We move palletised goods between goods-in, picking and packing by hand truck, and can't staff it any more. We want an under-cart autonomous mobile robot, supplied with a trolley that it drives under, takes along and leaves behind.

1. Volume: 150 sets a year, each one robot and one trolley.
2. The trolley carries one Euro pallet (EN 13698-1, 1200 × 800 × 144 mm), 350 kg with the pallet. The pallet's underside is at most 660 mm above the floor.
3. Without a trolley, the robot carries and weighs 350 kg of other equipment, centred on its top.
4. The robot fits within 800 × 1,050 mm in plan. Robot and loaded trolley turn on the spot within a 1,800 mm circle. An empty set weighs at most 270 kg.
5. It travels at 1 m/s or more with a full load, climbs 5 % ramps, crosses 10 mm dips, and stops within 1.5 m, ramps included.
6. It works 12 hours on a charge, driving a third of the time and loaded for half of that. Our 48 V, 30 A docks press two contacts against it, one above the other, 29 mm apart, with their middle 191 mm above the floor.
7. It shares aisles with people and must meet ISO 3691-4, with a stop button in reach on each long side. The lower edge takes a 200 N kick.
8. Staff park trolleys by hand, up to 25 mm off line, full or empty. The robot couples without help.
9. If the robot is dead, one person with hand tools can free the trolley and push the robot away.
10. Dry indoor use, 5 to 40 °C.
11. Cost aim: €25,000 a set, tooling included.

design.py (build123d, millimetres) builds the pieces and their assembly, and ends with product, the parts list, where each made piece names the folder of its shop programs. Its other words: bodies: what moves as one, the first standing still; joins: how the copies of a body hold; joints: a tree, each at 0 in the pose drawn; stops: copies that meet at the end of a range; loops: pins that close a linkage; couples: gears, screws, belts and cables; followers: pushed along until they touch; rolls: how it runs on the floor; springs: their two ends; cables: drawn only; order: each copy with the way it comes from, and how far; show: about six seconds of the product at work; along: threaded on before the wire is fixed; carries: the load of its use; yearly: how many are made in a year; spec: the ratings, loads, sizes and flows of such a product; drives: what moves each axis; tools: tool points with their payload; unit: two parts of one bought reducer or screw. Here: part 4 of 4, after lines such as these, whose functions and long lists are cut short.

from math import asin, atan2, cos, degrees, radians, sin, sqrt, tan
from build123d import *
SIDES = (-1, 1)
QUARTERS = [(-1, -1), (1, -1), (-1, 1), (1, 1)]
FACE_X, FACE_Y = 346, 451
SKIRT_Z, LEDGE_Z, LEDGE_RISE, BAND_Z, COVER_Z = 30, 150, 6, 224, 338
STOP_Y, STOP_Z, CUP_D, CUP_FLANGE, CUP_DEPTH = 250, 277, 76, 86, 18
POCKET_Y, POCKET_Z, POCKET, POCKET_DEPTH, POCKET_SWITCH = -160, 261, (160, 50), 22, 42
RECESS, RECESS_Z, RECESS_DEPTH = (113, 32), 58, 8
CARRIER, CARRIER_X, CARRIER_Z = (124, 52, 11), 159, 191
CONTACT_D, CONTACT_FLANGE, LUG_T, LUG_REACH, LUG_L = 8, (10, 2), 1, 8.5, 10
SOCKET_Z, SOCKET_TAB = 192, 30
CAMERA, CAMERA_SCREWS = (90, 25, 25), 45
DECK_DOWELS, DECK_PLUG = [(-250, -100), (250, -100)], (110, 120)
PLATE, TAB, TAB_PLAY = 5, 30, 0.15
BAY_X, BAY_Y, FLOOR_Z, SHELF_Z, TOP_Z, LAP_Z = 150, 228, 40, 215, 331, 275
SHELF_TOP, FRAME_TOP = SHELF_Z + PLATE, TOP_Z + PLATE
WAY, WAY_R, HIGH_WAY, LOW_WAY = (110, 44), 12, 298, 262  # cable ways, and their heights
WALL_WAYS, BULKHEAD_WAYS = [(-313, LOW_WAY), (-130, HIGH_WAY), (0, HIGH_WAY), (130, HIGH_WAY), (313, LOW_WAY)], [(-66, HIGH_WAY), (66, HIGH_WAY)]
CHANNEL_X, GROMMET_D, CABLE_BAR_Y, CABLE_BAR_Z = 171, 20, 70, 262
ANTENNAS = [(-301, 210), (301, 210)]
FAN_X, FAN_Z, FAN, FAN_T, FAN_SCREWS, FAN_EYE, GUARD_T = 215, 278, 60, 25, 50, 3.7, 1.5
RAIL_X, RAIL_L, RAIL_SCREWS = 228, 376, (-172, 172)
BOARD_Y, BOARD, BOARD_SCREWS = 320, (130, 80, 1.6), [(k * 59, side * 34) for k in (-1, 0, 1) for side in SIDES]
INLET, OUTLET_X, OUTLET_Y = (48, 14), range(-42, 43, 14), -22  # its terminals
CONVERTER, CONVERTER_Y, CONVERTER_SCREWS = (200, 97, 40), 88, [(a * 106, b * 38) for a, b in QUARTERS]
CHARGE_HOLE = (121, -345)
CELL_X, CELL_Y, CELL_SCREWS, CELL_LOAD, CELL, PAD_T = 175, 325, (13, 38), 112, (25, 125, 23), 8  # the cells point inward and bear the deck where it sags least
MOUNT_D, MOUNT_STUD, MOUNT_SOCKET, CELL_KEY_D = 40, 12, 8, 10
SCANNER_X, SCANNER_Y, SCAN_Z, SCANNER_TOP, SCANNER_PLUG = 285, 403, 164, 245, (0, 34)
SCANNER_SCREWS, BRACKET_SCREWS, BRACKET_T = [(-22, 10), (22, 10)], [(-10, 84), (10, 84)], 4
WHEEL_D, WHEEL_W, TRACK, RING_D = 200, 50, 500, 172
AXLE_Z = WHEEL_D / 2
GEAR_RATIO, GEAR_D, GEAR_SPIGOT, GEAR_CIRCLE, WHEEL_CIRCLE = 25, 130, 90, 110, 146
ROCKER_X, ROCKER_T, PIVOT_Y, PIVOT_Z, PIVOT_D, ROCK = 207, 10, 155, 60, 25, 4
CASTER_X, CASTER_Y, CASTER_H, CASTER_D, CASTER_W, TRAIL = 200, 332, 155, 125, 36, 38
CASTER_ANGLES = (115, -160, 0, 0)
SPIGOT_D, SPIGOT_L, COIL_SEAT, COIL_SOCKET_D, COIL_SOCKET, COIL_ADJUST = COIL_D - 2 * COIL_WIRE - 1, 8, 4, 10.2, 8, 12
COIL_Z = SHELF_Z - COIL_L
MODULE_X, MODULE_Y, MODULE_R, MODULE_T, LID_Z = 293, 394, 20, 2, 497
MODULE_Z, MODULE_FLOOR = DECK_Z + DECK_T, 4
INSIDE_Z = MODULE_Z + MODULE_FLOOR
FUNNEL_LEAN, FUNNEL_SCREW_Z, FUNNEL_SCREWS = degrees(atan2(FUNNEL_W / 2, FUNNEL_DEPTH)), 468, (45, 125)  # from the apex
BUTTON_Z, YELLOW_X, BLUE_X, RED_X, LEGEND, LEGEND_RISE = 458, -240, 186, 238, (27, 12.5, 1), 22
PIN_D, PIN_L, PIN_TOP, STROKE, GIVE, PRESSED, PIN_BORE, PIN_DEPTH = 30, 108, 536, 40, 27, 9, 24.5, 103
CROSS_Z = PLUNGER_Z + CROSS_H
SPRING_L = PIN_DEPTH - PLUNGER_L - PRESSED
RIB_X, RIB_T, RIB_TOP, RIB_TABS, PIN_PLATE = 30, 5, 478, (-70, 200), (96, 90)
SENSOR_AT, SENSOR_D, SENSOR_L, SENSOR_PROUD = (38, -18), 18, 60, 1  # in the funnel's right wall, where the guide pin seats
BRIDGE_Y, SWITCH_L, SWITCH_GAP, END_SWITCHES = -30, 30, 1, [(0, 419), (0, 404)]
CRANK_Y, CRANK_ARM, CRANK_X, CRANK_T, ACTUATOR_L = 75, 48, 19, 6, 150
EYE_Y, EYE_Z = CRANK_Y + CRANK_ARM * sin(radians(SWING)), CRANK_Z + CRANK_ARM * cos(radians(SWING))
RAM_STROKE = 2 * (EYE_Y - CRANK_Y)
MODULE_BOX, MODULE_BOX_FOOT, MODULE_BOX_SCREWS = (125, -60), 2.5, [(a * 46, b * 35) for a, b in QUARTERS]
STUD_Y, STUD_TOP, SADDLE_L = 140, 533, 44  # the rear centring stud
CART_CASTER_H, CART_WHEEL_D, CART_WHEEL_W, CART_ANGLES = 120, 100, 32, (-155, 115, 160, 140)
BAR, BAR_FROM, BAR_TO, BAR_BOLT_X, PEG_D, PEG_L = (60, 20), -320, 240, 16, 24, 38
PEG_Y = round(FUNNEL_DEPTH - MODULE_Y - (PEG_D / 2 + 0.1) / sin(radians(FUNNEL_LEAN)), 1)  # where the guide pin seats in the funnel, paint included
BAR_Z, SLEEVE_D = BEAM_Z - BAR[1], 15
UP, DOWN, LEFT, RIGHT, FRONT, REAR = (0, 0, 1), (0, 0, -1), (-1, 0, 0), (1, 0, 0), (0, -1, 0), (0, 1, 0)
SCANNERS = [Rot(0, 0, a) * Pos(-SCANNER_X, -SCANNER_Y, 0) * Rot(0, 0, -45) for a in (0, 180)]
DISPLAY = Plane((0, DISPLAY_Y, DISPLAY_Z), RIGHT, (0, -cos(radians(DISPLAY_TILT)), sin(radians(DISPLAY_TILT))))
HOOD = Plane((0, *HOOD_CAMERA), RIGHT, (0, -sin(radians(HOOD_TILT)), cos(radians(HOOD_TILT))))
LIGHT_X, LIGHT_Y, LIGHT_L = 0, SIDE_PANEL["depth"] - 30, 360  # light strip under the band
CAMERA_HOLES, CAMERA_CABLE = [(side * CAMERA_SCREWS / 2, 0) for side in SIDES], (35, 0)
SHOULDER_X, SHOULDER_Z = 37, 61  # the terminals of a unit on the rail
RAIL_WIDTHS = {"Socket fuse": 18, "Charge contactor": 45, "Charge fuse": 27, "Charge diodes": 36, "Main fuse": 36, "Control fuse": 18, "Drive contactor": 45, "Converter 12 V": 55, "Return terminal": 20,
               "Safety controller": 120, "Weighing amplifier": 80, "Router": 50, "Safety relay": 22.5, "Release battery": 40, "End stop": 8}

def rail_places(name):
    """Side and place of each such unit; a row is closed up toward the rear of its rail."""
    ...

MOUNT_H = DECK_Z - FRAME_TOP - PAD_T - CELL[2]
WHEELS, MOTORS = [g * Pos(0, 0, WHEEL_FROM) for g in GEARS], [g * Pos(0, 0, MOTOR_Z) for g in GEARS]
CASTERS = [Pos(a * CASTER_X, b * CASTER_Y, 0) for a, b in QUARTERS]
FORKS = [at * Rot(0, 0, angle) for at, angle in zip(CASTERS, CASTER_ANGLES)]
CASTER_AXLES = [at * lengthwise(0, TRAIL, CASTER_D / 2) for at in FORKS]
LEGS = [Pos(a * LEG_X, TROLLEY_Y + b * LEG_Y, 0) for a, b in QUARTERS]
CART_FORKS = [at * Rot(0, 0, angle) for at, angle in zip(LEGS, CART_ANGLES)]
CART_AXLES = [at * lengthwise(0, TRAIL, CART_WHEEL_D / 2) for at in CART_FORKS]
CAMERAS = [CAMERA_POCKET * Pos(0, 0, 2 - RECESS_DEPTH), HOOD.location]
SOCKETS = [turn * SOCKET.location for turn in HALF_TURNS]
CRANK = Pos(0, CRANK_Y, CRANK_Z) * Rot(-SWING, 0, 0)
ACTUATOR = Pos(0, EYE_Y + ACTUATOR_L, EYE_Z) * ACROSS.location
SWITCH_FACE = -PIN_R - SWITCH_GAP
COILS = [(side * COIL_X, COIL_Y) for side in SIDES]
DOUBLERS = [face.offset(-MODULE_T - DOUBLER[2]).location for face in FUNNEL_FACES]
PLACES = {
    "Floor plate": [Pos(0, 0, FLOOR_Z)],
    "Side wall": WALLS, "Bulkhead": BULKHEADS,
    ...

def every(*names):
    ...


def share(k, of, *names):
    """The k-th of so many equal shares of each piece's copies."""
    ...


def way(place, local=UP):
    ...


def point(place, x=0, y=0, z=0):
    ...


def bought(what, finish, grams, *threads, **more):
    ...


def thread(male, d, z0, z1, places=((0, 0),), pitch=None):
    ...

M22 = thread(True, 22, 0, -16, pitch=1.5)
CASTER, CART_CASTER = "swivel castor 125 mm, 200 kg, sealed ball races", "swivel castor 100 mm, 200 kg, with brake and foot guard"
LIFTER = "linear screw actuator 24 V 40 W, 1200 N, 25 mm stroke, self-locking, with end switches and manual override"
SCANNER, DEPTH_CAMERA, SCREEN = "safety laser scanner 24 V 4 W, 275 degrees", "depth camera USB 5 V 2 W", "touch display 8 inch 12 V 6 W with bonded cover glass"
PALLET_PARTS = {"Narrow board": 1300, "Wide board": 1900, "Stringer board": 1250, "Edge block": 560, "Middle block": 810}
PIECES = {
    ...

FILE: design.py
    "Caster plate": bought(CASTER, "zinc steel", 450), "Caster fork": bought(CASTER, "zinc steel", 400),
    "Caster wheel": bought(CASTER, "#22262e plastic", 450), "Caster tread": bought(CASTER, "#667080 rubber", 300),
    "Trolley caster plate": bought(CART_CASTER, "zinc steel", 300), "Trolley caster fork": bought(CART_CASTER, "zinc steel", 650),
    "Trolley caster wheel": bought(CART_CASTER, "#b4b9c0 plastic", 180), "Trolley caster tread": bought(CART_CASTER, "#737982 rubber", 150),
    "Battery": bought("LiFePO4 battery 48 V class, 16 cells, 40 Ah, 2050 Wh, with handle, protection circuit (BMS), remote disconnect, fuse and thermistors", "#2b3a55 paint", 20000),
    "Battery pad": bought("self-adhesive rubber strip 25 x 3", "black rubber", 14, material="rubber EPDM"),
    "Strap foam": bought("self-adhesive foam pad 50 x 40 x 6, closed-cell", "black foam", 4, material="foam"),
    "Servo drive": bought("dual servo drive 48 V, 2 x 30 A peak, with soft start, safe stop 1, safe torque off and brake outputs", "aluminium", 1500),
    "Inertial sensor": bought("inertial sensor 5 V", "#c8641e paint", 60),
    "Computer": bought("fanless computer 12 V 35 W", "#3a3d42 paint", 1600),
    "Rail": bought("DIN rail TS 35 x 7.5", "zinc steel", 120),
    "Charge contactor": bought("two-pole DC contactor 60 V 40 A, 24 V coil, with mirror contact, rail clip", "#d8d8d2 plastic", 380),
    "Charge diodes": bought("twin ideal diode module 60 V, 2 x 40 A, rail clip", "aluminium", 280),
    "Charge fuse": bought("fuse holder 14 x 51 with 40 A fuse, rail clip", "#e8e8e2 plastic", 110),
    "Socket fuse": bought("fuse holder with 25 A fuse, rail clip", "#e8e8e2 plastic", 60),
    "Safety relay": bought("force-guided safety relay 24 V 1 W, two contacts in series, 6 A, rail clip", "#f2c500 plastic", 160),
    "Release battery": bought("NiMH buffer battery 24 V 0.8 Ah, with trickle charger and 2 A fuse, rail clip", "#30343a plastic", 400),
    "Main fuse": bought("fuse holder with 50 A fuse, rail clip", "#e8e8e2 plastic", 160),
    "Control fuse": bought("fuse holder with 10 A fuse, rail clip", "#e8e8e2 plastic", 60),
    "End stop": bought("snap-on end stop for DIN rail", "#8d9096 plastic", 8),
    "Drive contactor": bought("safety DC contactor 48 V 63 A, 24 V coil, rail clip", "#8d9096 plastic", 450),
    "Converter 24 V": bought("DC converter 48 V to 24 V 10 A, cooled through its base", "aluminium", 1100),
    "Converter 12 V": bought("DC converter 48 V to 12 V 8 A, rail clip", "aluminium", 500),
    "Return terminal": bought("terminal block 80 A for the 0 V return, rail clip", "#2f62b5 plastic", 90),
    "Safety controller": bought("safety controller 24 V 8 W, 24 safe inputs, 8 safe outputs, two encoder inputs for safe speed and direction, rail clip", "#f2c500 plastic", 650),
    "Weighing amplifier": bought("four-channel load cell amplifier 24 V 3 W, rail clip", "#4f7f5a plastic", 250),
    "Router": bought("dual-band wireless router 12 V 6 W, rail clip", "#30343a plastic", 400),
    "Board spacer": bought("hex spacer M3 x 10, male and female", "brass", 2, thread(True, 3, 0, -6), thread(False, 3, 10, 3)),
    "Rim spacer": bought("hex spacer M5 x 10, male and female", "zinc steel", 4, thread(True, 5, 0, -6), thread(False, 5, 10, 3)),
    "Fan": bought("fan 24 V 2 W, 60 x 25", "black plastic", 65),
    "Fan guard": bought("wire finger guard for 60 mm fan", "chrome", 10),
    "Antenna": bought("dual-band stub antenna with M6 stud and lead", "black plastic", 12, thread(True, 6, 0, -PLATE - 1)),
    "Scanner": bought(SCANNER, "#d9b310 paint", 550, thread(False, 5, SCANNER_TOP, SCANNER_TOP - 10, SCANNER_SCREWS)),
    "Scanner hood": bought(SCANNER, "#0b0b0d plastic", 120),
    "Camera": bought(DEPTH_CAMERA, "aluminium", 66, thread(False, 3, -CAMERA[2], 4 - CAMERA[2], CAMERA_HOLES)),
    "Camera glass": bought(DEPTH_CAMERA, "#0b0b0d plastic", 6),
    "Display glass": bought(SCREEN, "#0b0b0d plastic", 130), "Display panel": bought(SCREEN, "steel", 260),
    "Charging socket": bought("panel socket M22, two poles, 60 V 20 A, and two pilot contacts that break first", "#23262d plastic", 30, M22),
    "Service socket": bought("panel socket M22, Ethernet", "#23262d plastic", 25, M22),
    "Deck plug": bought("panel connector M22, 19 poles, 24 V 8 A, with its plug", "black plastic", 70, M22),
    "Stop button": bought("emergency stop button M22, two NC contacts, 24 V", "#d8281e plastic", 60, M22),
    "Stop disc": bought("emergency stop legend disc 62 mm", "#f2d000 plastic", 4),
    "Main switch": bought("rotary main switch M22, two poles, 60 V 10 A", "black plastic", 70, M22),
    "Key switch": bought("key switch M22, three positions, 24 V 2 A, with key", "chrome", 75, M22),
    "Yellow button": bought("lit push button M22, 24 V, yellow", "#d6d23c plastic", 30, M22),
    "Blue button": bought("lit push button M22, 24 V, blue", "#0f78c8 plastic", 30, M22),
    "Legend plate": bought("self-adhesive legend plate 27 x 12.5", "white plastic", 1),
    "Panel nut": bought("panel nut M22 x 1.5", "black plastic", 3, thread(False, 22, 0, 4, pitch=1.5)),
    "Light strip": bought("self-adhesive LED strip 24 V 4 W", "white plastic", 20),
    "Speaker": bought("speaker 32 mm, 8 ohm 2 W", "black plastic", 12),
    "Load cell": bought("shear beam load cell 250 kg", "stainless steel", 480, thread(False, 8, CELL[2], 0, [(0, CELL_LOAD)])),
    "Load mount": bought("bonded rubber mount 40 x 15 with steel end plates, M8 stud and M8 socket, 2 kN", "black rubber", 70, thread(True, 8, 0, -MOUNT_STUD), thread(False, 8, MOUNT_H, MOUNT_H - MOUNT_SOCKET)),
    "Wiper": bought("rod wiper 30 x 40 x 5", "black rubber", 5, material="rubber NBR"),
    "Crank bush": bought("wrapped plain bush 12 x 14 x 15", "bronze", 5),
    "Crank axle": bought("shoulder screw 12 x 70, M10", "blackened steel", 85, thread(True, 10, -70, -86)),
    "Ram pin": bought("shoulder screw 8 x 50, M6", "blackened steel", 27, thread(True, 6, -50, -61)),
    "Actuator pin": bought("shoulder screw 8 x 70, M6", "blackened steel", 35, thread(True, 6, -70, -81)),
    "Ram spacer": bought("spacer sleeve 8.2 x 14 x 9.5", "white plastic", 1), "Actuator spacer": bought("spacer sleeve 8.2 x 14 x 19.5", "white plastic", 2),
    "Actuator": bought(LIFTER, "aluminium", 750), "Actuator ram": bought(LIFTER, "stainless steel", 150),
    "End switch": bought("inductive sensor M8 x 1, 24 V, 2 mm range, NO and NC outputs", "stainless steel", 15, thread(True, 8, 0, SWITCH_L, pitch=1)),
    "Trolley sensor": bought("inductive safety sensor M18 x 1, 24 V, flush, 5 mm range, two safe outputs, PL d", "black plastic", 60, thread(True, SENSOR_D, 0, SENSOR_L, pitch=1)),
    "Sensor nut": bought("sensor nut M18 x 1", "stainless steel", 8, thread(False, SENSOR_D, 0, 4, pitch=1)),
    "Module controller": bought("CAN I/O box with separately fed DC motor driver 24 V 5 A", "#30343a plastic", 300),
    "Tube cap": bought("ribbed tube plug 100 x 50", "black plastic", 35, material="LDPE"),
    **{name: bought("Euro pallet EN 13698-1", "pine", grams, material="pine", prop=True) for name, grams in PALLET_PARTS.items()},
}

HANDS, CORNERS = ("left", "right"), ("front left", "front right", "rear left", "rear right")
BODIES = {
    "frame": ["Floor plate-1"],
    **{f"{hand} rocker": share(k, 2, "Rocker", "Rocker hub", "Pivot bush", "Gear carrier", "Gear screw", "Motor", "Motor brake", "Motor encoder", "Motor screw", "Nose pad", "Tail seat", "Adjusting bolt", "Adjusting nut", "Spring seat", "Wheel spring")
       + share(k + 2, 4, "Caster plate", "Caster bolt") for k, hand in enumerate(HANDS)},
    **{f"{hand} wheel": share(k, 2, "Gear housing", "Wheel ring", "Tyre", "Wheel screw") for k, hand in enumerate(HANDS)},
    **{f"{hand} rotor": share(k, 2, "Motor rotor", "Gear input", "Hub screw") for k, hand in enumerate(HANDS)},
    **{f"{corner} fork": share(k, 4, "Caster fork") for k, corner in enumerate(CORNERS)},
    **{f"{corner} caster": share(k, 4, "Caster wheel", "Caster tread") for k, corner in enumerate(CORNERS)},
    "actuator": every("Actuator"), "ram": every("Actuator ram"),
    "crank": every("Crank hub", "Crank plate", "Crank bush", "Ram pin", "Ram spacer") + ["Pin nut-1"],
    "plunger": every("Plunger", "Cross pin", "Pin spring"), "pin": every("Coupling pin"),
    "trolley": every("Cross beam", "Rear beam", "Tunnel wall", "Tunnel roof", "Side beam", "Cross member", "Bolt sleeve", "Leg", "Foot plate", "Knee brace", "Tube cap", "Pallet guide", "Rivet nut", "Pallet guide screw", "Coupling bar", "Bar bolt", "Bar nut", "Guide pin", "Guide pin screw", "Trolley caster plate", "Trolley caster bolt", *PALLET_PARTS),
    **{f"trolley {corner} fork": share(k, 4, "Trolley caster fork") for k, corner in enumerate(CORNERS)},
    **{f"trolley {corner} caster": share(k, 4, "Trolley caster wheel", "Trolley caster tread") for k, corner in enumerate(CORNERS)},
}


def joined(how, firsts, seconds):
    """Joins each of the first copies to its share of the second."""
    return [[copy, seconds[k * len(seconds) // len(firsts)], how] for k, copy in enumerate(firsts)]


BEAMS = every("Cross beam", "Cross beam", "Rear beam")  # at each corner of the trolley
JOINS = [
    # MAG stitch welds
    *joined("weld", every("Side wall", "Bulkhead", "Battery pan", "Skirt stay"), ["Floor plate-1"]),
    *joined("weld", every("Side wall"), ["Cable bar-1"]),
    *[[wall, bulkhead, "weld"] for wall in every("Side wall") for bulkhead in every("Bulkhead")],
    *joined("weld", every("Side wall", "Bulkhead", "Caster post"), ["Shelf-1"]),
    *joined("weld", every("Side wall", "Bulkhead", "Cell pad", "Deck stop"), ["Top frame-1"]),
    *joined("weld", every("Shaft boss", "Stop lug"), every("Side wall") * 2),
    *joined("weld", every("Caster seat"), every("Caster post")),
    *joined("weld", every("Rocker hub", "Nose pad", "Tail seat"), every("Rocker") * 3),
    *joined("weld", every("Left module wall", "Right module wall", "Rib", "Lid post", "Key post"), ["Module floor-1"]),
    ["Left module wall-1", "Right module wall-1", "weld"], *joined("weld", ["Left module wall-1", "Right module wall-1", "Lid post-7"], ["Funnel yoke-1"]),
    *joined("weld", every("Rib"), ["Pin plate-1"]), *joined("weld", every("Rib"), ["Switch bridge-1"]),
    *joined("weld", every("Rib", "Centring stud"), ["Stud saddle-1"]),
    *joined("weld", every("Crank plate"), ["Crank hub-1"]),
    *joined("weld", BEAMS, every("Side beam") * 2), *joined("weld", every("Tunnel wall"), every("Rear beam")), *joined("weld", every("Tunnel wall"), ["Tunnel roof-1"]),
    *[[member, side, "weld"] for member in every("Cross member") for side in every("Side beam")],
    *joined("weld", every("Bolt sleeve"), every("Cross member")),
    *joined("weld", every("Leg"), BEAMS), *joined("weld", every("Foot plate"), every("Leg")),
    *joined("weld", every("Knee brace"), every("Leg")),
    *joined("weld", every("Knee brace")[::2], BEAMS), *joined("weld", every("Knee brace")[1::2], every("Side beam") * 2),
    *joined("press", every("Pivot bush"), every("Rocker hub")), *joined("press", every("Guide bush", "Wiper"), ["Pin guide-1"]),
    *joined("press", every("Crank bush"), ["Crank hub-1"]), ["Cross pin-1", "Plunger-1", "press"],
    *joined("press", every("Deck dowel"), ["Deck-1"]), *joined("press", every("Tube cap"), BEAMS), *joined("snap", every("Rim plug"), ["Rim-1"]), ["Release plug-1", "Right module wall-1", "snap"],
    *joined("press", every("Display insert"), ["Display housing-1"]), *joined("press", every("Carrier insert"), ["Contact carrier-1"]),  # melted in hot
    *joined("stake", every("Rivet nut"), every("Side beam") * 2),
    *joined("snap", every("Grommet"), ["Bulkhead-1"] * 3 + ["Shelf-1"]),
    *joined("snap", every("Edge guard"), [wall for wall in every("Side wall") for _ in WALL_WAYS] + ["Bulkhead-2"] * 2),
    *joined("clamp", every("Collar"), ["Pivot shaft-1"]), *joined("clamp", every("Gear input"), every("Motor rotor")),
    *[[f"{name}-{k + 1}", f"Rail-{1 + (side > 0)}", "snap"] for name in RAIL_WIDTHS for k, (side, _) in enumerate(rail_places(name))],
    *joined("overmould", every("Tyre"), every("Wheel ring")),
    *joined("glue", every("Stop cup"), every("Upper left cover", "Upper right cover")), *joined("glue", every("Light strip"), every("Upper left cover", "Upper right cover")),
    *joined("glue", every("Battery pad"), ["Battery pan-1"]), *joined("glue", every("Strap foam"), ["Battery strap-1"]),
    *joined("glue", every("Legend plate"), every("Left module wall", "Right module wall")),
    ["Switch pocket-1", "Upper right cover-1", "glue"], ["Camera pocket-1", "Lower front cover-1", "glue"],
    ["Display glass-1", "Display housing-1", "glue"], *joined("glue", every("Speaker"), ["Rim-1"]),
    *joined("rests", [f"Narrow board-{k}" for k in (1, 1, 2, 2)], every("Pallet guide")),
]


def hinge(name, on, at, axis, **more):
    return {"name": name, "type": "hinge", "on": on, "moves": name, "at": list(at), "axis": list(axis), **more}


PARK = 1000
JOINTS = [
    # The floor sets each rocker, by its drive wheel and its caster.
    *[hinge(f"{hand} rocker", "frame", (side * ROCKER_X, PIVOT_Y, PIVOT_Z), RIGHT, range=[-ROCK, ROCK], holds_by="load") for hand, side in zip(HANDS, SIDES)],
    *[hinge(f"{hand} wheel", f"{hand} rocker", (side * TRACK / 2, 0, AXLE_Z), RIGHT) for hand, side in zip(HANDS, SIDES)],
    *[hinge(f"{hand} rotor", f"{hand} rocker", point(motor), RIGHT) for hand, motor in zip(HANDS, MOTORS)],
    *[hinge(f"{corner} fork", on, point(at, z=CASTER_H - 12), UP) for corner, on, at in zip(CORNERS, ("frame", "frame", "left rocker", "right rocker"), CASTERS)],
    *[hinge(f"{corner} caster", f"{corner} fork", point(at), way(at)) for corner, at in zip(CORNERS, CASTER_AXLES)],
    hinge("actuator", "frame", point(ACTUATOR), RIGHT),
    {"name": "ram", "type": "slide", "on": "actuator", "moves": "ram", "at": point(ACTUATOR, z=100), "axis": list(FRONT), "range": [0, round(RAM_STROKE, 2)]},
    hinge("crank", "frame", point(CRANK), RIGHT),
    {"name": "pin", "type": "slide", "on": "frame", "moves": "plunger", "at": [0, 0, RIB_TOP], "axis": list(UP), "range": [-STROKE, 0]},
    {"name": "give", "type": "slide", "on": "plunger", "moves": "pin", "at": [0, 0, CROSS_Z], "axis": list(UP), "range": [PRESSED - GIVE, PRESSED]},
    {"name": "trolley", "type": "slide", "on": "frame", "moves": "trolley", "at": [0, 0, BAR_Z], "axis": list(FRONT), "range": [0, PARK], "comes_out": True, "after": {"ram": round(RAM_STROKE, 2)}},
    *[hinge(f"trolley {corner} fork", "trolley", point(at, z=CART_CASTER_H - 12), UP) for corner, at in zip(CORNERS, LEGS)],
    *[hinge(f"trolley {corner} caster", f"trolley {corner} fork", point(at), way(at)) for corner, at in zip(CORNERS, CART_AXLES)],
]


# ---- Order of assembly
def put(what, come=UP, travel=150, path=None):
    return {**first(what), **({"path": path} if path else {"from": list(come), "travel": travel})}


def first(what):
    return {"put": [what] if isinstance(what, str) else what}


def driven(names, travel=60):
    """Screws, nuts and fittings go in along their own axes, one step for each direction."""
    steps = {}
    for copy in names:
        name, _, k = copy.rpartition("-")
        steps.setdefault(tuple(way(PLACES[name][int(k) - 1])), []).append(copy)
    return [put(group, come, travel) for come, group in steps.items()]


def past_wheel(name, k, fork):
    """A caster's bolts come in beside its wheel, and then rise into their holes."""
    beside = lambda at: 60 if (fork.inverse() * at).position.X > 0 else -60
    return [put(f"{name}-{n + 1}", path=[[0, 0, -12.5], way(fork, (beside(PLACES[name][n]), 0, 0)), [0, 0, -170]]) for n in range(4 * k, 4 * k + 4)]


def group(name, *steps):
    return {"group": name, "steps": list(steps)}


def rocker_steps(k):
    out, inward, hand = (SIDES[k], 0, 0), (-SIDES[k], 0, 0), HANDS[k]
    one = lambda *names: share(k, 2, *names)
    return [
        group(f"{hand} tyre", first(one("Wheel ring")), {"put": one("Tyre"), "in_place": "poured"}),  # pressed and cured on its ring
        group(f"{hand} rocker", first(one("Rocker")), put(one("Rocker hub"), out), put(one("Nose pad"), inward), put(one("Tail seat"), DOWN),
              put(one("Pivot bush")[0], LEFT, 40), put(one("Pivot bush")[1], RIGHT, 40),
              put(one("Gear carrier", "Gear housing", "Gear input"), out), *driven(one("Gear screw")),
              put(one("Motor", "Motor rotor", "Motor brake", "Motor encoder"), inward), *driven(one("Motor screw"), 160), *driven(one("Hub screw")),
              put(f"@{hand} tyre", out), *driven(one("Wheel screw"))),
        put(f"@{hand} rocker", out, 400),
        group(f"{hand} spring", first(one("Spring seat")), put(one("Wheel spring"))),  # it goes in tied short, and the bolt then sets it
        put(f"@{hand} spring", path=[[0, 0, -SPIGOT_L - 1], [0, -70, 0], [250 * SIDES[k], 0, 0]]),
        group(f"{hand} adjuster", first(one("Adjusting bolt")), put(one("Adjusting nut"))), put(f"@{hand} adjuster", DOWN),
    ]


CASTER_PARTS = ("Caster plate", "Caster fork", "Caster wheel", "Caster tread")
NUTS = every("Panel nut")

DIAGONALS = [way(at, FRONT) for at in SCANNERS]
FRAME_STEPS = [
    first("Floor plate-1"), put("Battery pan-1"), put("Side wall-1", LEFT), put("Side wall-2", RIGHT), put(every("Bulkhead"), UP, 320),
    put("Shelf-1", DOWN, 230), put("Shaft boss-1", LEFT), put("Shaft boss-2", RIGHT), put(every("Caster post"), DOWN), put(every("Caster seat"), DOWN),
    put("Stop lug-1", LEFT), put("Stop lug-2", RIGHT), put("Cable bar-1"), put(every("Skirt stay"), DOWN), put("Top frame-1"), put(every("Deck stop")), put(every("Cell pad")),
]
GEAR_STEPS = [
    put(every("Buffer")[::2], DOWN), put(every("Buffer")[1::2], UP, 60), *driven(every("Buffer screw")), put(every("Spring spigot"), DOWN), *driven(every("Spigot screw")),
    put("Pivot shaft-1", RIGHT, 560), *driven(every("Shaft screw")),
    *rocker_steps(0), *rocker_steps(1), put("Collar-1", LEFT), put("Collar-2", RIGHT),
    *[put(share(k, 4, *CASTER_PARTS), DOWN) for k in range(4)], *[step for k in range(4) for step in past_wheel("Caster bolt", k, FORKS[k])],
]
ELECTRIC_STEPS = [
    *driven(every("Grommet", "Edge guard"), 12),
    put("Inertial sensor-1", UP, 320), put("Converter 24 V-1", path=[[0, 0, 60], [0, 47, 0], [0, 0, 260]]), put("Servo drive-1", path=[[0, -60, 0], [0, 0, 220]]), *driven(every("Drive screw")),
    put("Computer-1"), *driven(every("Unit screw")), put(every("Rail")), *driven(every("Rail screw")), put(every(*RAIL_WIDTHS)),
    put(every("Board spacer")), put("Distribution board-1"), *driven(every("Board screw")), put(every("Fan"), REAR, 200), put(every("Fan guard"), REAR, 200), *driven(every("Fan screw")),
    put(every("Antenna")), put(every("Battery pad"), UP, 320), put("Battery-1", UP, 320),
    group("strap", first("Battery strap-1"), put(every("Strap foam"), DOWN)), put("@strap"), *driven(every("Strap screw")),
    *[step for k in (0, 1) for step in (
        group(f"scanner {k + 1}", first(share(k, 2, "Scanner", "Scanner hood")), put(share(k, 2, "Scanner bracket")), *driven(share(k, 2, "Scanner screw"))),
        put(f"@scanner {k + 1}", DIAGONALS[k], 200))],
    *driven(every("Level screw"), 20), *driven(every("Bracket screw")),
]
# In service each upper cover and corner block slides out once its screws are eased through the rim; module, deck and rim stay on, and the display comes with the front cover.
# Only a new battery needs the module and the deck off; the deck's four screws go into the load mounts, and the cells stay as they were set.
COVER_STEPS = [
    group("camera pocket", first("Camera pocket-1"), put(share(0, 2, "Camera", "Camera glass"), FRONT), *driven(share(0, 2, "Camera screw"))),
    group("contacts", first("Contact carrier-1"), *driven(every("Carrier insert")), put(every("Contact sleeve"), REAR), put(every("Charging strip"), FRONT), *driven(every("Strip screw")),
          *driven(every("Cable lug")), *driven(every("Strip washer")), *driven(every("Strip nut"))),
    group("lower front", first("Lower front cover-1"), put("@camera pocket", REAR), put("@contacts", FRONT), *driven(every("Carrier screw"))),
    put("@lower front", FRONT), put("Lower rear cover-1", REAR),
    *[step for k in (0, 1) for step in (
        group(f"scanner corner {k + 1}", first(share(k, 2, "Lower scanner corner")), put(share(k, 4, "Corner tie"), way(SCANNERS[k], REAR)), *driven(share(k, 4, "Tie screw"))),
        put(f"@scanner corner {k + 1}", (SIDES[k], 0, 0)),
        group(f"socket corner {k + 1}", first(share(k, 2, "Lower socket corner")), put(share(k + 2, 4, "Corner tie"), way(SOCKETS[k], DOWN)), *driven(share(k + 2, 4, "Tie screw")), *driven([("Charging socket-1", "Service socket-1")[k]]), *driven([NUTS[5 + k]])),
        put(f"@socket corner {k + 1}", (-SIDES[k], 0, 0)))],
    put("Lower side cover-1", LEFT), put("Lower side cover-2", RIGHT), *driven(every("Waist screw")), *driven(every("Foot screw"), 20),
    *[put(f"Upper scanner corner-{k + 1}", DIAGONALS[k]) for k in (0, 1)], *[put(f"Upper corner-{k + 1}", way(SOCKETS[k])) for k in (0, 1)],
    put(every("Clamp bar")), *driven(every("Corner screw")),
    group("display", first("Display housing-1"), *driven(every("Display insert")), put(every("Display glass", "Display panel"), DISPLAY.z_dir),
          put(share(1, 2, "Camera", "Camera glass"), HOOD.z_dir), *driven(share(1, 2, "Camera screw"), 20)),
    group("upper front", first("Upper front cover-1"), put("@display", FRONT), *driven(every("Display screw"))),
    group("upper left", first("Upper left cover-1"), put("Stop cup-1", LEFT), *driven(["Stop button-1"]), *driven([NUTS[0]]), put("Light strip-1", DOWN)),
    group("upper right", first("Upper right cover-1"), put("Stop cup-2", RIGHT), put("Switch pocket-1", LEFT), *driven(["Stop button-2", "Main switch-1", "Key switch-1"]), *driven([NUTS[1], *NUTS[3:5]]), put("Light strip-2", DOWN)),
    put("@upper left", LEFT), put("@upper right", RIGHT), put("Upper rear cover-1", REAR), put("@upper front", FRONT), *driven(every("Band screw")),
    put(every("Load cell")), *driven(every("Cell screw")), put(every("Load mount")), put(every("Rim spacer")),
    group("rim", first("Rim-1"), *[put(f"Speaker-{k + 1}", path=[[-4 * side, 4, -3.2], [0, 0, -60]]) for k, side in enumerate(SIDES)]), put("@rim", path=[[0, 0, 8], [0, 4, 0], [0, 0, 150]]),
    put(every("Rim washer")), *driven(every("Rim screw")), put(every("Rim plug")),
    group("deck", first("Deck-1"), put(every("Deck dowel", "Deck insert")), put("Deck plug-1"), *driven([NUTS[9]])), put("@deck"), *driven(every("Deck screw")),
]
MODULE_STEPS = [
    group("crank", first("Crank hub-1"), put("Crank plate-1", LEFT), put("Crank plate-2", RIGHT), put("Crank bush-1", LEFT), put("Crank bush-2", RIGHT)),
    group("pin guide", first("Pin guide-1"), put("Guide bush-1"), put("Guide bush-2"), put("Wiper-1")),
    group("pin", first("Coupling pin-1"), put("Pin spring-1", DOWN), put("Plunger-1", DOWN)),
    group("stud", first("Stud saddle-1"), put("Centring stud-1")),
    group("module", first("Module floor-1"), put(every("Rib")), put("Switch bridge-1"), put("Pin plate-1"), put("@stud"), put(every("Lid post", "Key post")), put("Left module wall-1"), put("Right module wall-1"), put("Funnel yoke-1"),
          *[put(copy, way(at, DOWN), 40) for copy, at in zip(every("Funnel doubler", "Sensor doubler"), DOUBLERS)], *driven(every("Funnel screw"), 12),
          put(every("Tie mount")), *driven(every("Wall screw")), put(every("Wall nut"), path=[[0, 15, 0], [0, 0, 150]]),
          put("@crank", path=[[0, 190, 0], [0, 0, 150]]), *driven(every("Crank axle"), 100), *driven(every("Crank nut")),
          put("@pin guide"), *driven(every("Guide screw")), put("@pin"), put("Cross pin-1", RIGHT, 80),
          put(every("Actuator", "Actuator ram"), path=[[0, 85, 0], [0, 0, 150]]), put(every("Ram spacer", "Actuator spacer")), *driven(every("Ram pin", "Actuator pin"), 100), *driven(every("Pin nut")),
          *[put(every(name), path=[[0, -110, 0], [0, 0, 150]]) for name in ("End switch", "End switch nut")],
          *driven(every("Trolley sensor")), *driven(every("Sensor nut")), *driven(every("Release plug")),
          put("Module controller-1"), *driven(every("Controller screw")),
          put(every("Stop disc", "Legend plate"), FRONT), *driven(["Stop button-3", "Yellow button-1", "Blue button-1"]), *driven([NUTS[2], *NUTS[7:9]], 40)),
    put("@module"), put(every("Module washer")), *driven(every("Module bolt")), put("Module lid-1"), *driven(every("Lid screw")),
]
TROLLEY_STEPS = [
    group("rear beam", first("Tunnel roof-1"), *driven(every("Tunnel wall")), *driven(every("Rear beam"))),
    group("trolley", first("Cross beam-1"), put(every("Side beam"), REAR), put(every("Cross member")), put(every("Bolt sleeve")), put("@rear beam", REAR), put(every("Leg"), DOWN),
          put(every("Knee brace"), DOWN, 450), put(every("Foot plate"), DOWN), *driven(every("Tube cap")),
          put(every("Rivet nut")), put(every("Pallet guide")), *driven(every("Pallet guide screw")),
          put("Coupling bar-1", DOWN), *driven(every("Bar bolt"), 100), *driven(every("Bar nut")), put("Guide pin-1", DOWN), *driven(every("Guide pin screw"), 80),
          *[put(share(k, 4, "Trolley caster plate", "Trolley caster fork", "Trolley caster wheel", "Trolley caster tread"), DOWN) for k in range(4)],
          *[step for k in range(4) for step in past_wheel("Trolley caster bolt", k, CART_FORKS[k])]),
    put("@trolley", UP, 600), put(every(*PALLET_PARTS)),
]


def cable(d, colour, *corners):
    """A cable through these corners, each rounded to over three diameters; a corner on a moving body names it first."""
    bodies = [c[0] if isinstance(c[0], str) else "frame" for c in corners]
    at = [Vector(c[1:] if isinstance(c[0], str) else c) for c in corners]
    runs = [(b - a).normalized() for a, b in zip(at, at[1:])]
    through = [(bodies[0], at[0], runs[0])]
    for body, corner, before, after in zip(bodies[1:], at[1:], runs, runs[1:]):
        reach = 3.3 * d * tan(radians(before.get_angle(after)) / 2)
        through += [(body, corner - before * reach, before), (body, corner + after * reach, after)]
    through.append((bodies[-1], at[-1], runs[-1]))
    return {"d": d, "finish": f"{colour} rubber", "through": [[body, [round(v, 2) for v in p], [round(v, 4) for v in run]] for body, p, run in through]}


# Rails (the heavy leads are single cores, red and black; every other cable carries its own return):
#   48 V, battery, 50 A: main fuse, two drive contactors in series, servo drive. The main switch's second pole opens the battery's own disconnect, through its plug: all rails are then dead, but it still takes a charge.
#   48 V, control, 10 A: main fuse, control fuse, main switch, both converters.
#   48 V, dock, 30 A: strips, charge contactor, charge fuse, first charge diode, main fuse. The safety controller works the contactor's 24 V coil, and reads its mirror contact.
#   48 V, cable, 20 A: socket, socket fuse, second charge diode, main fuse; this charges a flat or switched-off robot. The diodes keep each inlet dead from the battery and from the other.
#   24 V, converter, 10 A: distribution board, whose fused outlets feed the safety controller (with amplifier, scanners, coils, coupling sensors, release battery and the servo drive's logic), fans, light strips, and both safety relays.
#   24 V, release battery, 0.6 A: key switch, both brakes.
#   12 V, converter, 8 A: computer and router; display, cameras, inertial sensor, speakers and the battery's data line hang on the computer.
# Each motor has a power, a brake and an encoder cable to its channel of the servo drive (30 A peak), and a second encoder cable to the safety controller.
# The three stop buttons, key switch and scanners go in two channels to the safety controller. On a stop it drops the charge contactor and the first safety relay, which feeds the actuator, and has the drive ramp down
# at 0.7 m/s2, which the tyres hold with a full trolley. At standstill, or as soon as the ramp is missed, it opens both drive contactors, the safe torque off and the second relay, which feeds the brakes.
# The dock is dead until the robot stands on it with its contactor closed and calls for current by radio; it is called off, and the contactor opens, before the robot leaves.
# The drives stay off while the contactor's mirror contact is open, or a plug bridges the socket's pilot contacts.
# The key's third position holds the drives off and switches both brakes over to the release battery, for an hour of pushing with nothing else alive.
# Load cells go to the amplifier. CAN runs from the computer through the servo drive to the module controller, which drives the actuator and reads its two buttons, and takes the 24 V for its logic along.
# The deck plug's 19 poles: 2 for the actuator's 24 V, 4 for CAN, 4 for the stop loop, 8 for the coupling's three sensors and their supply, and the screen.
# Those sensors go in two channels each straight to the safety controller, which picks the scanners' fields by them, by speed and by direction:
#   bare: pin down, funnel empty. Narrow fields; the side fields are muted for driving in and out, at 0.3 m/s and over 1.2 m at most.
#   coupled: guide pin home in the funnel, and both end switches have lost the pin. Only the socket is then over the pin. Fields for the 1301 mm trolley, with wedges cut out for its legs.
#   anything else is no state to travel in: a pin that is up with the funnel empty (a missed or lost trolley), or a sensor whose two outputs are at odds, is a safe stop.
# No cable crosses the battery, which lifts straight out: those from the front run in the channels beside the bay. Deck and side covers come off as far as their leads' bights allow, and are then unplugged.
INNER, OUTER, ROW, TERMINAL = RAIL_X - SHOULDER_X, RAIL_X + SHOULDER_X, 5, SHELF_TOP + SHOULDER_Z
BOARD_TOP, COMPUTER_SIDE, COMPUTER_TOP, DRIVE_Y, DRIVE_TOP, BOX_TOP = SHELF_TOP + 10 + BOARD[2], 75, SHELF_TOP + 55, 205, 270, INSIDE_Z + 35
OUTLETS = [(x, BOARD_Y + OUTLET_Y, BOARD_TOP) for x in OUTLET_X]
SOCKET_FUSE, CHARGER, CHARGE_FUSE, DIODES, FUSE, CONTROL, VOLTS_12, RETURN, RELEASE, SAFETY, AMPLIFIER, ROUTER = [rail_places(name)[0][1] for name in (
    "Socket fuse", "Charge contactor", "Charge fuse", "Charge diodes", "Main fuse", "Control fuse", "Converter 12 V", "Return terminal", "Release battery", "Safety controller", "Weighing amplifier", "Router")]
FIRST, SECOND, ACTUATOR_RELAY, BRAKE_RELAY = [y for name in ("Drive contactor", "Safety relay") for _, y in rail_places(name)]
SWITCH_Y, KEY_Y = POCKET_Y - POCKET_SWITCH, POCKET_Y + POCKET_SWITCH
BIGHT_X, BIGHT_Z, BIGHT_W, DECK_LEAD_Z, DECK_LEAD_PITCH = 326, 236, 30, 345, 5
CELL_LEAD_X, CELL_LEAD_Y, CELL_LEAD_Z = CELL_X + 25, CELL_Y + 12, 356
CHARGE_LEADS = (("red", 1, (0, 3)), ("black", -1, (-3, -2.5)))  # colour, strip, place in the shelf's grommet


def leave(x, y, z):
    """Up from a terminal on the rail."""
    return [(x, y, TERMINAL), (x, y, z)]


def to_terminal(x, y, z):
    return leave(x, y, z)[::-1]


def hop(x0, y0, x1, y1, z):
    return leave(x0, y0, z) + to_terminal(x1, y1, z)


def to_drive(x, z):
    return [(x, DRIVE_Y, z), (x, DRIVE_Y, DRIVE_TOP)]


def from_outlet(k, z):
    return [OUTLETS[k], (*OUTLETS[k][:2], z)]


def channel(side, lane, y):
    """From the computer's side through the wall and the bulkhead's grommet, and along the bay as far as y."""
    u, v = QUARTERS[lane]
    x, z, start = side * (CHANNEL_X + 2.5 * u), LOW_WAY + 2.5 * v, -285 - 10 * lane
    return [(side * COMPUTER_SIDE, start, z), (x, start, z), (x, y, z)]


def to_converter(x, y, z):
    """Down beside the bay's wall to the end of the converter on the floor."""
    low = FLOOR_Z + PLATE + CONVERTER[2] / 2
    return [(x, y, z), (x, y, low), (CONVERTER[0] / 2, y, low)]


def from_socket(k, depth, z, side=1):
    """Out of the side of a socket's angled plug, and up beside the shelf's tab."""
    return [point(SOCKETS[k], side * x, rise, -depth) for x, rise in ((10, 0), (25, 0), (25, z - SOCKET_Z))]


def bight(x, y, onward, z):
    """A hanging loop behind a side cover."""
    return [(x, y, z), (x, y, BIGHT_Z), (x, y + onward * BIGHT_W, BIGHT_Z), (x, y + onward * BIGHT_W, z)]


def from_cell(a, b):
    """Out of a load cell's fixed end, and back along its outer side."""
    return [(a * x, b * y, CELL_LEAD_Z) for x, y in ((CELL_X, CELL_Y), (CELL_X, CELL_LEAD_Y), (CELL_LEAD_X, CELL_LEAD_Y), (CELL_LEAD_X, CELL_Y - CELL[1]))]


def to_deck(lane, y):
    """The loop under the deck, which lets it rise 300 mm."""
    shift, (x, end) = lane * DECK_LEAD_PITCH, DECK_PLUG
    return [(u, v, DECK_LEAD_Z) for u, v in ((-125 - shift, y), (-125 - shift, 215 + shift), (x + shift, 215 + shift), (x + shift, end))] + [(x + shift, end, MODULE_Z - 28)]


POWER_CABLES = [
    cable(8, "red", (94, -67, 312), (94, FUSE, 312), *to_terminal(INNER, FUSE, 312)),
    cable(6, "red", *hop(OUTER + ROW, FUSE + 9, OUTER + ROW, FIRST - 8, 302)),
    cable(6, "red", *hop(INNER, FIRST, OUTER, SECOND, 311)),
    cable(6, "red", *leave(INNER, SECOND + 14, 303), (99, SECOND + 14, 303), (99, 150, 292), *to_drive(99, 292)),
    cable(8, "black", (80, -67, 312), (80, RETURN + 5, 312), *to_terminal(INNER, RETURN + 5, 312)),
    cable(6, "black", *leave(INNER, RETURN - 5, 301), (88, RETURN - 5, 301), *to_drive(88, 301)),
    cable(4, "red", *hop(OUTER - ROW, FUSE, OUTER - ROW, CONTROL + 2, 296)),
    cable(4, "red", *leave(INNER, CONTROL, 322), *bight(BIGHT_X - 14, -20, -1, 322), (295, SWITCH_Y, 322), (295, SWITCH_Y, POCKET_Z + 10)),
    cable(4, "red", (303, SWITCH_Y, POCKET_Z + 10), (303, SWITCH_Y, 315), *bight(BIGHT_X, 10, 1, 315), *to_terminal(OUTER, VOLTS_12 - 18, 315)),
    cable(3, "grey", (311, SWITCH_Y, POCKET_Z + 10), (311, SWITCH_Y, 308), *bight(311, -175, 1, 308), (280, -125, 315), (200, -88, 313), (100, -88, 313)),  # to the battery's disconnect
    cable(4, "black", *hop(OUTER, RETURN - 5, OUTER, VOLTS_12 - 2, 296)),
    *[cable(4, colour, *leave(INNER - ROW, VOLTS_12 + y, 295), *to_converter(124, VOLTS_12 + y, 295)) for colour, y in (("red", -22), ("black", -16))],
    cable(5, "orange", *to_converter(118, CONVERTER_Y + 30, 288)[::-1], (106, 262, 288), (INLET[0], BOARD_Y + INLET[1], 288), (INLET[0], BOARD_Y + INLET[1], BOARD_TOP)),
    cable(3, "orange", *hop(INNER, VOLTS_12 + 2, -INNER, ROUTER + 17, 305)),
    cable(4, "orange", *channel(1, 3, 70), (CHANNEL_X + 2.5, VOLTS_12 - 12, 272), (CHANNEL_X + 2.5, VOLTS_12 + 12, 297), *to_terminal(INNER + ROW, VOLTS_12 + 22, 297)),
]
CHARGE_CABLES = [
    *[cable(5, colour, point(PLACES["Cable lug"][k > 0], LUG_REACH, 0, LUG_L), (CHARGE_HOLE[0] + u, CHARGE_HOLE[1] + v, CARRIER_Z + 8 * k), (CHARGE_HOLE[0] + u, CHARGE_HOLE[1] + v, 272),
            (CHANNEL_X + 2.7 * k, -325, 272), (CHANNEL_X + 2.7 * k, -265, HIGH_WAY), (CHANNEL_X + 2.7 * k, -190, HIGH_WAY), *to_terminal(INNER - ROW, CHARGER - 8 - 6 * k, HIGH_WAY + 2))
      for colour, k, (u, v) in CHARGE_LEADS],
    cable(5, "red", *hop(OUTER - ROW, CHARGER - 4, OUTER - ROW, CHARGE_FUSE + 2, 298)),
    cable(5, "red", *hop(INNER - ROW, CHARGE_FUSE - 2, INNER - ROW, DIODES + 8, 298)),
    cable(5, "red", *hop(OUTER + ROW, DIODES - 8, OUTER + ROW, FUSE - 9, 298)),
    cable(5, "black", *leave(OUTER, CHARGER - 14, 310), (282, -100, 310), (282, 100, 310), *to_terminal(OUTER, RETURN + 5, 310)),
    cable(4, "red", *from_socket(0, 18, 300), (279, -280, 300), (279, -200, 300), *to_terminal(OUTER, SOCKET_FUSE, 300)),
    cable(4, "black", *from_socket(0, 12, 300), (284, -280, 300), (284, -185, 300), *to_terminal(OUTER + ROW, CHARGER - 14, 300)),
    cable(4, "red", *hop(INNER + ROW, SOCKET_FUSE, INNER + ROW, DIODES - 8, 306)),
]
MOTOR_CABLES = [  # the bow between motor and cable bar gives the rocker its slack
    *[cable(d, colour, (f"{hand} rocker", side * x, 0, AXLE_Z + top), (f"{hand} rocker", side * x, 0, 172), (side * (x - 10), -26, 222),
            (side * (x - 35), 10, CABLE_BAR_Z + PLATE + d / 2), (side * (x - 35), 95, CABLE_BAR_Z + PLATE + d / 2), (side * (x - 35), 140, 296), *to_drive(side * (x - 35), 296))
      for hand, side in zip(HANDS, SIDES) for d, colour, x, top in ((7, "orange", 110, 42), (4, "black", 82, 40), (5, "green", 53, 40))],
    *[cable(4, "green", (f"{hand} rocker", side * 53, 5.5, AXLE_Z + 40), (f"{hand} rocker", side * 53, 5.5, 172), (side * 57, 75, 200), (side * 61, CABLE_BAR_Y - 14, 245), (side * 61, CABLE_BAR_Y - 14, 310),
            (-120, SAFETY + y, 310), *to_terminal(-INNER, SAFETY + y, 310)) for hand, side, y in zip(HANDS, SIDES, (30, 25))],
]
SUPPLY_CABLES = [
    cable(4, "grey", *from_outlet(0, 288), (-104, 255, 288), (-104, 0, 288), (-130, SAFETY + 36, 297), *to_terminal(-INNER, SAFETY + 36, 297)),
    cable(4, "grey", *from_outlet(3, 296), (-20, 262, 296), (-110, 215, 296), (-125, BRAKE_RELAY + 5, 296), *to_terminal(-INNER, BRAKE_RELAY + 5, 296)),
    cable(4, "grey", *leave(-INNER, BRAKE_RELAY - 5, 306), (-32, BRAKE_RELAY - 5, 306), *to_drive(-32, 306)),
    cable(5, "grey", *from_outlet(4, 302), (0, 268, 302), (-100, 225, 302), (-116, ACTUATOR_RELAY + 5, 300), *to_terminal(-INNER, ACTUATOR_RELAY + 5, 300)),
    cable(5, "grey", *leave(-INNER, ACTUATOR_RELAY - 5, DECK_LEAD_Z), *to_deck(1.5, ACTUATOR_RELAY - 5)),
    *[cable(3, "grey", *from_outlet(k, 268), (side * CHANNEL_X, OUTLETS[k][1], 268), (side * CHANNEL_X, BAY_Y + PLATE + FAN_T / 2, 268), (side * (FAN_X - FAN / 2), BAY_Y + PLATE + FAN_T / 2, 268)) for k, side in ((1, -1), (5, 1))],
    *[cable(3, "grey", *from_outlet(k, 276), (side * 230, OUTLETS[k][1], 276), (side * 291, OUTLETS[k][1], 295), (side * 291, side * 80, 295), (side * (FACE_X - LIGHT_Y), side * 80, 295),
            *[(side * (FACE_X - LIGHT_Y), side * (LIGHT_L / 2 - 10), z) for z in (295, BAND_Z)]) for k, side in ((2, -1), (6, 1))],
    cable(3, "grey", *hop(-OUTER + ROW, RELEASE, -OUTER + ROW, SAFETY - 57, 292)),
    cable(3, "red", *leave(-INNER - ROW, RELEASE, 306), (-200, -70, 306), (-165, -41, 287), (165, -41, 287), (185, -41, 315), (292, -41, 315), *bight(292, -64, -1, 315), (295, KEY_Y, 315), (295, KEY_Y, POCKET_Z + 10)),
    cable(3, "red", (307, KEY_Y, POCKET_Z + 10), (307, KEY_Y, 300), *bight(307, -96, 1, 300), (290, -16, 304), (180, -16, 304), (66, 5, 304), (66, 60, 304), (66, 110, 298), *to_drive(66, 298)),
    cable(3, "grey", *hop(-INNER - ROW, SAFETY + 55, -INNER - ROW, AMPLIFIER - 22, 293)),
]
SAFETY_CABLES = [
    cable(5, "yellow", point(SCANNERS[0], *SCANNER_PLUG, SCANNER_TOP), point(SCANNERS[0], *SCANNER_PLUG, 305), (-284, -260, 308), (-284, -175, 308), *to_terminal(-OUTER, SAFETY - 50, 308)),
    cable(5, "yellow", point(SCANNERS[1], *SCANNER_PLUG, SCANNER_TOP), point(SCANNERS[1], *SCANNER_PLUG, 274), (190, 345, 274), (-230, 345, 274), (-286, 335, 310), (-286, 20, 312), *to_terminal(-OUTER, SAFETY, 312)),
    cable(4, "yellow", (-298, -STOP_Y, STOP_Z + 10), (-298, -STOP_Y, 322), *bight(-BIGHT_X, -195, 1, 322), *to_terminal(-OUTER, SAFETY - 30, 322)),
    cable(4, "yellow", (298, STOP_Y, STOP_Z + 10), (298, STOP_Y, 310), *bight(BIGHT_X, 295, 1, 310), (250, 318, 310), (200, 318, 270), (-230, 318, 270), (-293, 308, 300), (-293, 30, 320), *to_terminal(-OUTER, SAFETY + 25, 320)),
    *[cable(4, "yellow", *leave(-INNER, SAFETY + y, DECK_LEAD_Z), *to_deck(lane, SAFETY + y)) for lane, y in ((-0.5, 8), (0.5, 14))],  # stop loop, coupling sensors
    cable(3, "yellow", *leave(INNER, CHARGER + 16, 318), (INNER, -66, 318), (165, -46, 292), (-160, -46, 292), *to_terminal(ROW - INNER, SAFETY + 2, 292)),  # coil and mirror contact
    cable(3, "yellow", *from_socket(0, 15, 279, -1), (190, -353, 279), (-200, -353, 279), (-287, -285, 297), (-287, SAFETY - 42, 297), *to_terminal(-OUTER, SAFETY - 42, 297)),  # pilot
    cable(4, "yellow", (301, KEY_Y, POCKET_Z + 10), (301, KEY_Y, 305), *bight(300, -88, 1, 305), (215, SAFETY + 42, 305), *to_terminal(-INNER, SAFETY + 42, 305)),
    *[cable(3, "yellow", *hop(INNER - ROW, y0, ROW - INNER, SAFETY + y1, 300)) for y0, y1 in ((FIRST + 12, 47), (SECOND - 20, 51))],
    *[cable(3, "yellow", *hop(ROW * k - OUTER, SAFETY + 50, ROW * k - OUTER, y, 292)) for k, y in ((1, ACTUATOR_RELAY), (-1, BRAKE_RELAY))],
    cable(4, "yellow", *leave(-INNER, SAFETY + 20, 295), (-90, SAFETY + 20, 295), *to_drive(-90, 290)),
]
DATA_CABLES = [
    *[cable(4, "blue", *channel(-1, lane, y - 72), (-CHANNEL_X, y - 37, 297), *to_terminal(-INNER, y, 297)) for lane, y in ((3, SAFETY - 52), (1, AMPLIFIER), (0, ROUTER - 10))],
    cable(3, "purple", *channel(-1, 2, -165), (2.5 - CHANNEL_X, -130, 312), (2.5 - CHANNEL_X, -92, 312), (-100, -92, 312)),
    cable(4, "purple", *channel(1, 0, -40), (CHANNEL_X - 2.5, -5, 286), (CHANNEL_X - 2.5, 36, 286), (32, 36, 286), *to_drive(32, 286)),
    cable(4, "purple", *to_drive(-62, 318)[::-1], (1.5 * DECK_LEAD_PITCH - 125, DECK_PLUG[1], 318), *to_deck(-1.5, DECK_PLUG[1])),
    cable(3, "purple", *channel(1, 2, -85), (CHANNEL_X - 2.5, -55, 286), (CHANNEL_X - 2.5, -12, 286), (0, 0, 286), (0, 0, FLOOR_Z + PLATE + 20)),
    cable(4, "blue", *from_socket(1, 15, 290), (-300, 325, 290), (-300, 190, 298), *to_terminal(-OUTER, ROUTER + 18, 298)),
    cable(2, "black", (*ANTENNAS[0], TOP_Z - 1), (*ANTENNAS[0], 323), *to_terminal(-OUTER, ROUTER + 5, 323)),
    cable(2, "black", (*ANTENNAS[1], TOP_Z - 1), (*ANTENNAS[1], 313), (200, 176, 313), (-200, 176, 313), *to_terminal(-OUTER, ROUTER - 8, 313)),
    cable(5, "black", point(DISPLAY.location, 0, -85, -9), (6, -440, 296), (6, -345, 296), (6, -345, COMPUTER_TOP)),
    cable(4, "black", point(CAMERAS[0], *CAMERA_CABLE, -CAMERA[2]), (CAMERA_CABLE[0], -388, RECESS_Z), (CAMERA_CABLE[0], -388, 175), *[(CHARGE_HOLE[0] + 3.5, CHARGE_HOLE[1] - 2.5, z) for z in (185, 250)], (COMPUTER_SIDE, CHARGE_HOLE[1], 250)),
    cable(3, "black", point(CAMERAS[1], *CAMERA_CABLE, -CAMERA[2]), point(CAMERAS[1], *CAMERA_CABLE, -CAMERA[2] - 27), (CAMERA_CABLE[0], -394, 300), (CAMERA_CABLE[0], -360, 290), (CAMERA_CABLE[0], -360, COMPUTER_TOP)),
    *[cable(2, "black", point(at, z=-8), point(at, z=-15), *[(side * x, y, z) for x, y, z in ((278, -383, 347), (268, -370, 341), (256, -355, 341), (240, -335, 310), (190, -300, 278), (110, -300, 278), (52, -330, 295), (52, -330, COMPUTER_TOP))])
      for side, at in zip(SIDES, PLACES["Speaker"])],
    *[cable(3, "white", *from_cell(a, b), (a * CELL_X, AMPLIFIER + b * 60, CELL_LEAD_Z), *to_terminal(3 * a - INNER, AMPLIFIER + 8 + 16 * b, CELL_LEAD_Z)) for a, b in QUARTERS],
]


def to_box(x, y, z):
    return [(MODULE_BOX[0] + x, MODULE_BOX[1] + y, z), (MODULE_BOX[0] + x, MODULE_BOX[1] + y, BOX_TOP)]


def from_plug(lane, z, row=0):
    return [(DECK_PLUG[0] + lane * DECK_LEAD_PITCH, DECK_PLUG[1] + row * DECK_LEAD_PITCH, height) for height in (MODULE_Z + 22, z)]


SENSOR_Z = FUNNEL_SCREW_Z + SENSOR_AT[1]
MODULE_CABLES = [
    cable(4, "purple", *from_plug(-1, 455), *to_box(0, 35, 455)),
    cable(5, "grey", *from_plug(0, 455), *to_box(15, 35, 455)),
    cable(4, "yellow", *from_plug(1, BUTTON_Z), (RED_X, 60, BUTTON_Z), (RED_X, 35 - MODULE_Y, BUTTON_Z)),
    cable(4, "red", ("actuator", 17.5, EYE_Y + ACTUATOR_L - 42, EYE_Z - 14), ("actuator", 17.5, 180, EYE_Z - 14), (70, 180, 470), *to_box(-15, 35, 470)),
    *[cable(3, "yellow", *from_plug(k - 1, 436 - 8 * k, -1), (74, 20, 436 - 8 * k), (74, -60, 428 - 8 * k), (20, -60, 428 - 8 * k), (x, -60, z), (x, SWITCH_FACE - SWITCH_L, z)) for k, (x, z) in enumerate(END_SWITCHES)],
    cable(4, "yellow", *from_plug(1, SENSOR_Z, -1), (80, 0, SENSOR_Z), *[point(PLACES["Trolley sensor"][0], z=SENSOR_L + reach) for reach in (18, 0)]),
    *[cable(4, "black", (x, 36 - MODULE_Y, BUTTON_Z), (x, -290, BUTTON_Z), (x / 2, -170, BUTTON_Z), *to_box(u, -35, BUTTON_Z)) for x, u in ((YELLOW_X, -20), (BLUE_X, 0))],
]

STRAIGHT = {**{f"{corner} fork": -angle for corner, angle in zip(CORNERS[:2], CASTER_ANGLES)}, **{f"trolley {corner} fork": -angle for corner, angle in zip(CORNERS, CART_ANGLES)}}
REVERSED = {f"{corner} fork": 180 - angle for corner, angle in zip(CORNERS, CASTER_ANGLES)}
product = {
    "name": "Under-cart autonomous mobile robot with trolley",
    "yearly": 150,
    "pieces": PIECES,
    "bodies": BODIES,
    "joins": JOINS,
    "joints": JOINTS,
    "stops": [{"joint": f"{hand} rocker", "at": at, "between": [f"{name}-{k + 1}", f"Buffer-{2 * k + n}"]} for k, hand in enumerate(HANDS) for at, name, n in ((-ROCK, "Rocker", 1), (ROCK, "Nose pad", 2))],
    "followers": [{"joint": "give", "between": ["Coupling pin-1", "Coupling bar-1"], "toward": 1}],
    "loops": [
        {"between": ["ram", "crank"], "at": [0, EYE_Y, EYE_Z], "axis": list(RIGHT)},
        {"between": ["crank", "plunger"], "type": "slot", "at": [0, 0, CROSS_Z], "axis": list(RIGHT), "along": way(CRANK, FRONT)},
    ],
    "springs": [
        {"copy": "Pin spring-1", "from": ["plunger", point(PLACES["Pin spring"][0])], "to": ["pin", point(PLACES["Pin spring"][0], z=SPRING_L)]},
        *[{"copy": f"Wheel spring-{k + 1}", "from": [f"{hand} rocker", [*COILS[k], COIL_Z]], "to": ["frame", [*COILS[k], SHELF_Z]]} for k, hand in enumerate(HANDS)],
    ],
    "couples": [{"follows": f"{hand} rotor", "drive": f"{hand} wheel", "ratio": -GEAR_RATIO, "between": share(k, 2, "Gear input", "Gear housing"), "unit": True} for k, hand in enumerate(HANDS)],
    "drives": [
        *[{"joint": f"{hand} wheel", "by": share(k, 2, "Motor", "Motor rotor"), "rated": 29, "peak": 75, "speed": 690, "brake": True} for k, hand in enumerate(HANDS)],
        {"joint": "ram", "by": every("Actuator", "Actuator ram"), "rated": 1200, "peak": 1200, "speed": 12.5, "brake": True},
    ],
    "rolls": {"along": list(FRONT), "wheels": [[f"{hand} wheel", f"Tyre-{k + 1}"] for k, hand in enumerate(HANDS)] + [[f"{whose}{corner} caster", f"{tread}-{k + 1}"] for whose, tread in (("", "Caster tread"), ("trolley ", "Trolley caster tread")) for k, corner in enumerate(CORNERS)]},
    "tools": [{"on": "Deck-1", "at": [0, 0, MODULE_Z], "payload_kg": 350}],
    "carries": [{"on": ["Deck-1"], "newtons": 3430}],
    "cables": POWER_CABLES + CHARGE_CABLES + MOTOR_CABLES + SUPPLY_CABLES + SAFETY_CABLES + DATA_CABLES + MODULE_CABLES,
    "order": FRAME_STEPS + GEAR_STEPS + ELECTRIC_STEPS + COVER_STEPS + MODULE_STEPS + TROLLEY_STEPS,
    "show": [
        {"move": {**STRAIGHT, "roll": 150}, "seconds": 1},
        {"move": {"roll": 900}, "seconds": 1.5},
        {"move": {"ram": round(RAM_STROKE, 2)}, "seconds": 1},
        {"move": {**REVERSED, "roll": 800, "trolley": 100}, "seconds": 0.7},
        {"move": {"roll": 900 - PARK, "trolley": PARK}, "seconds": 1.8},
    ],
    # The base weighs 150 kg; 25 kg of module and 65 kg of trolley are estimates, and the pallet is load.
    # Standing, it draws 125 W; driving adds 55 W alone and 195 W with a full trolley. 2050 Wh last 12 h while it drives a third of the time, half of that loaded.
    "spec": {
        "grams": 240000, "volts": 48, "run_hours": 12,
        "work": [{"drive": "ram", "by": "motor", "out": "pin", "travel": STROKE, "newtons": 400, "rated": 1200}],
        "loads": [
            {"on": "Coupling pin-1", "newtons": 2000, "way": list(REAR), "at": [0, 0, BAR_Z + BAR[1] / 2]},
            {"on": "Guide pin-1", "newtons": 570, "way": list(RIGHT), "at": [0, PEG_Y, LID_Z - 8]},
            {"on": "Centring stud-1", "newtons": 570, "way": list(LEFT), "at": [0, STUD_Y, (BAR_Z + STUD_TOP) / 2]},
        ],
    },
}
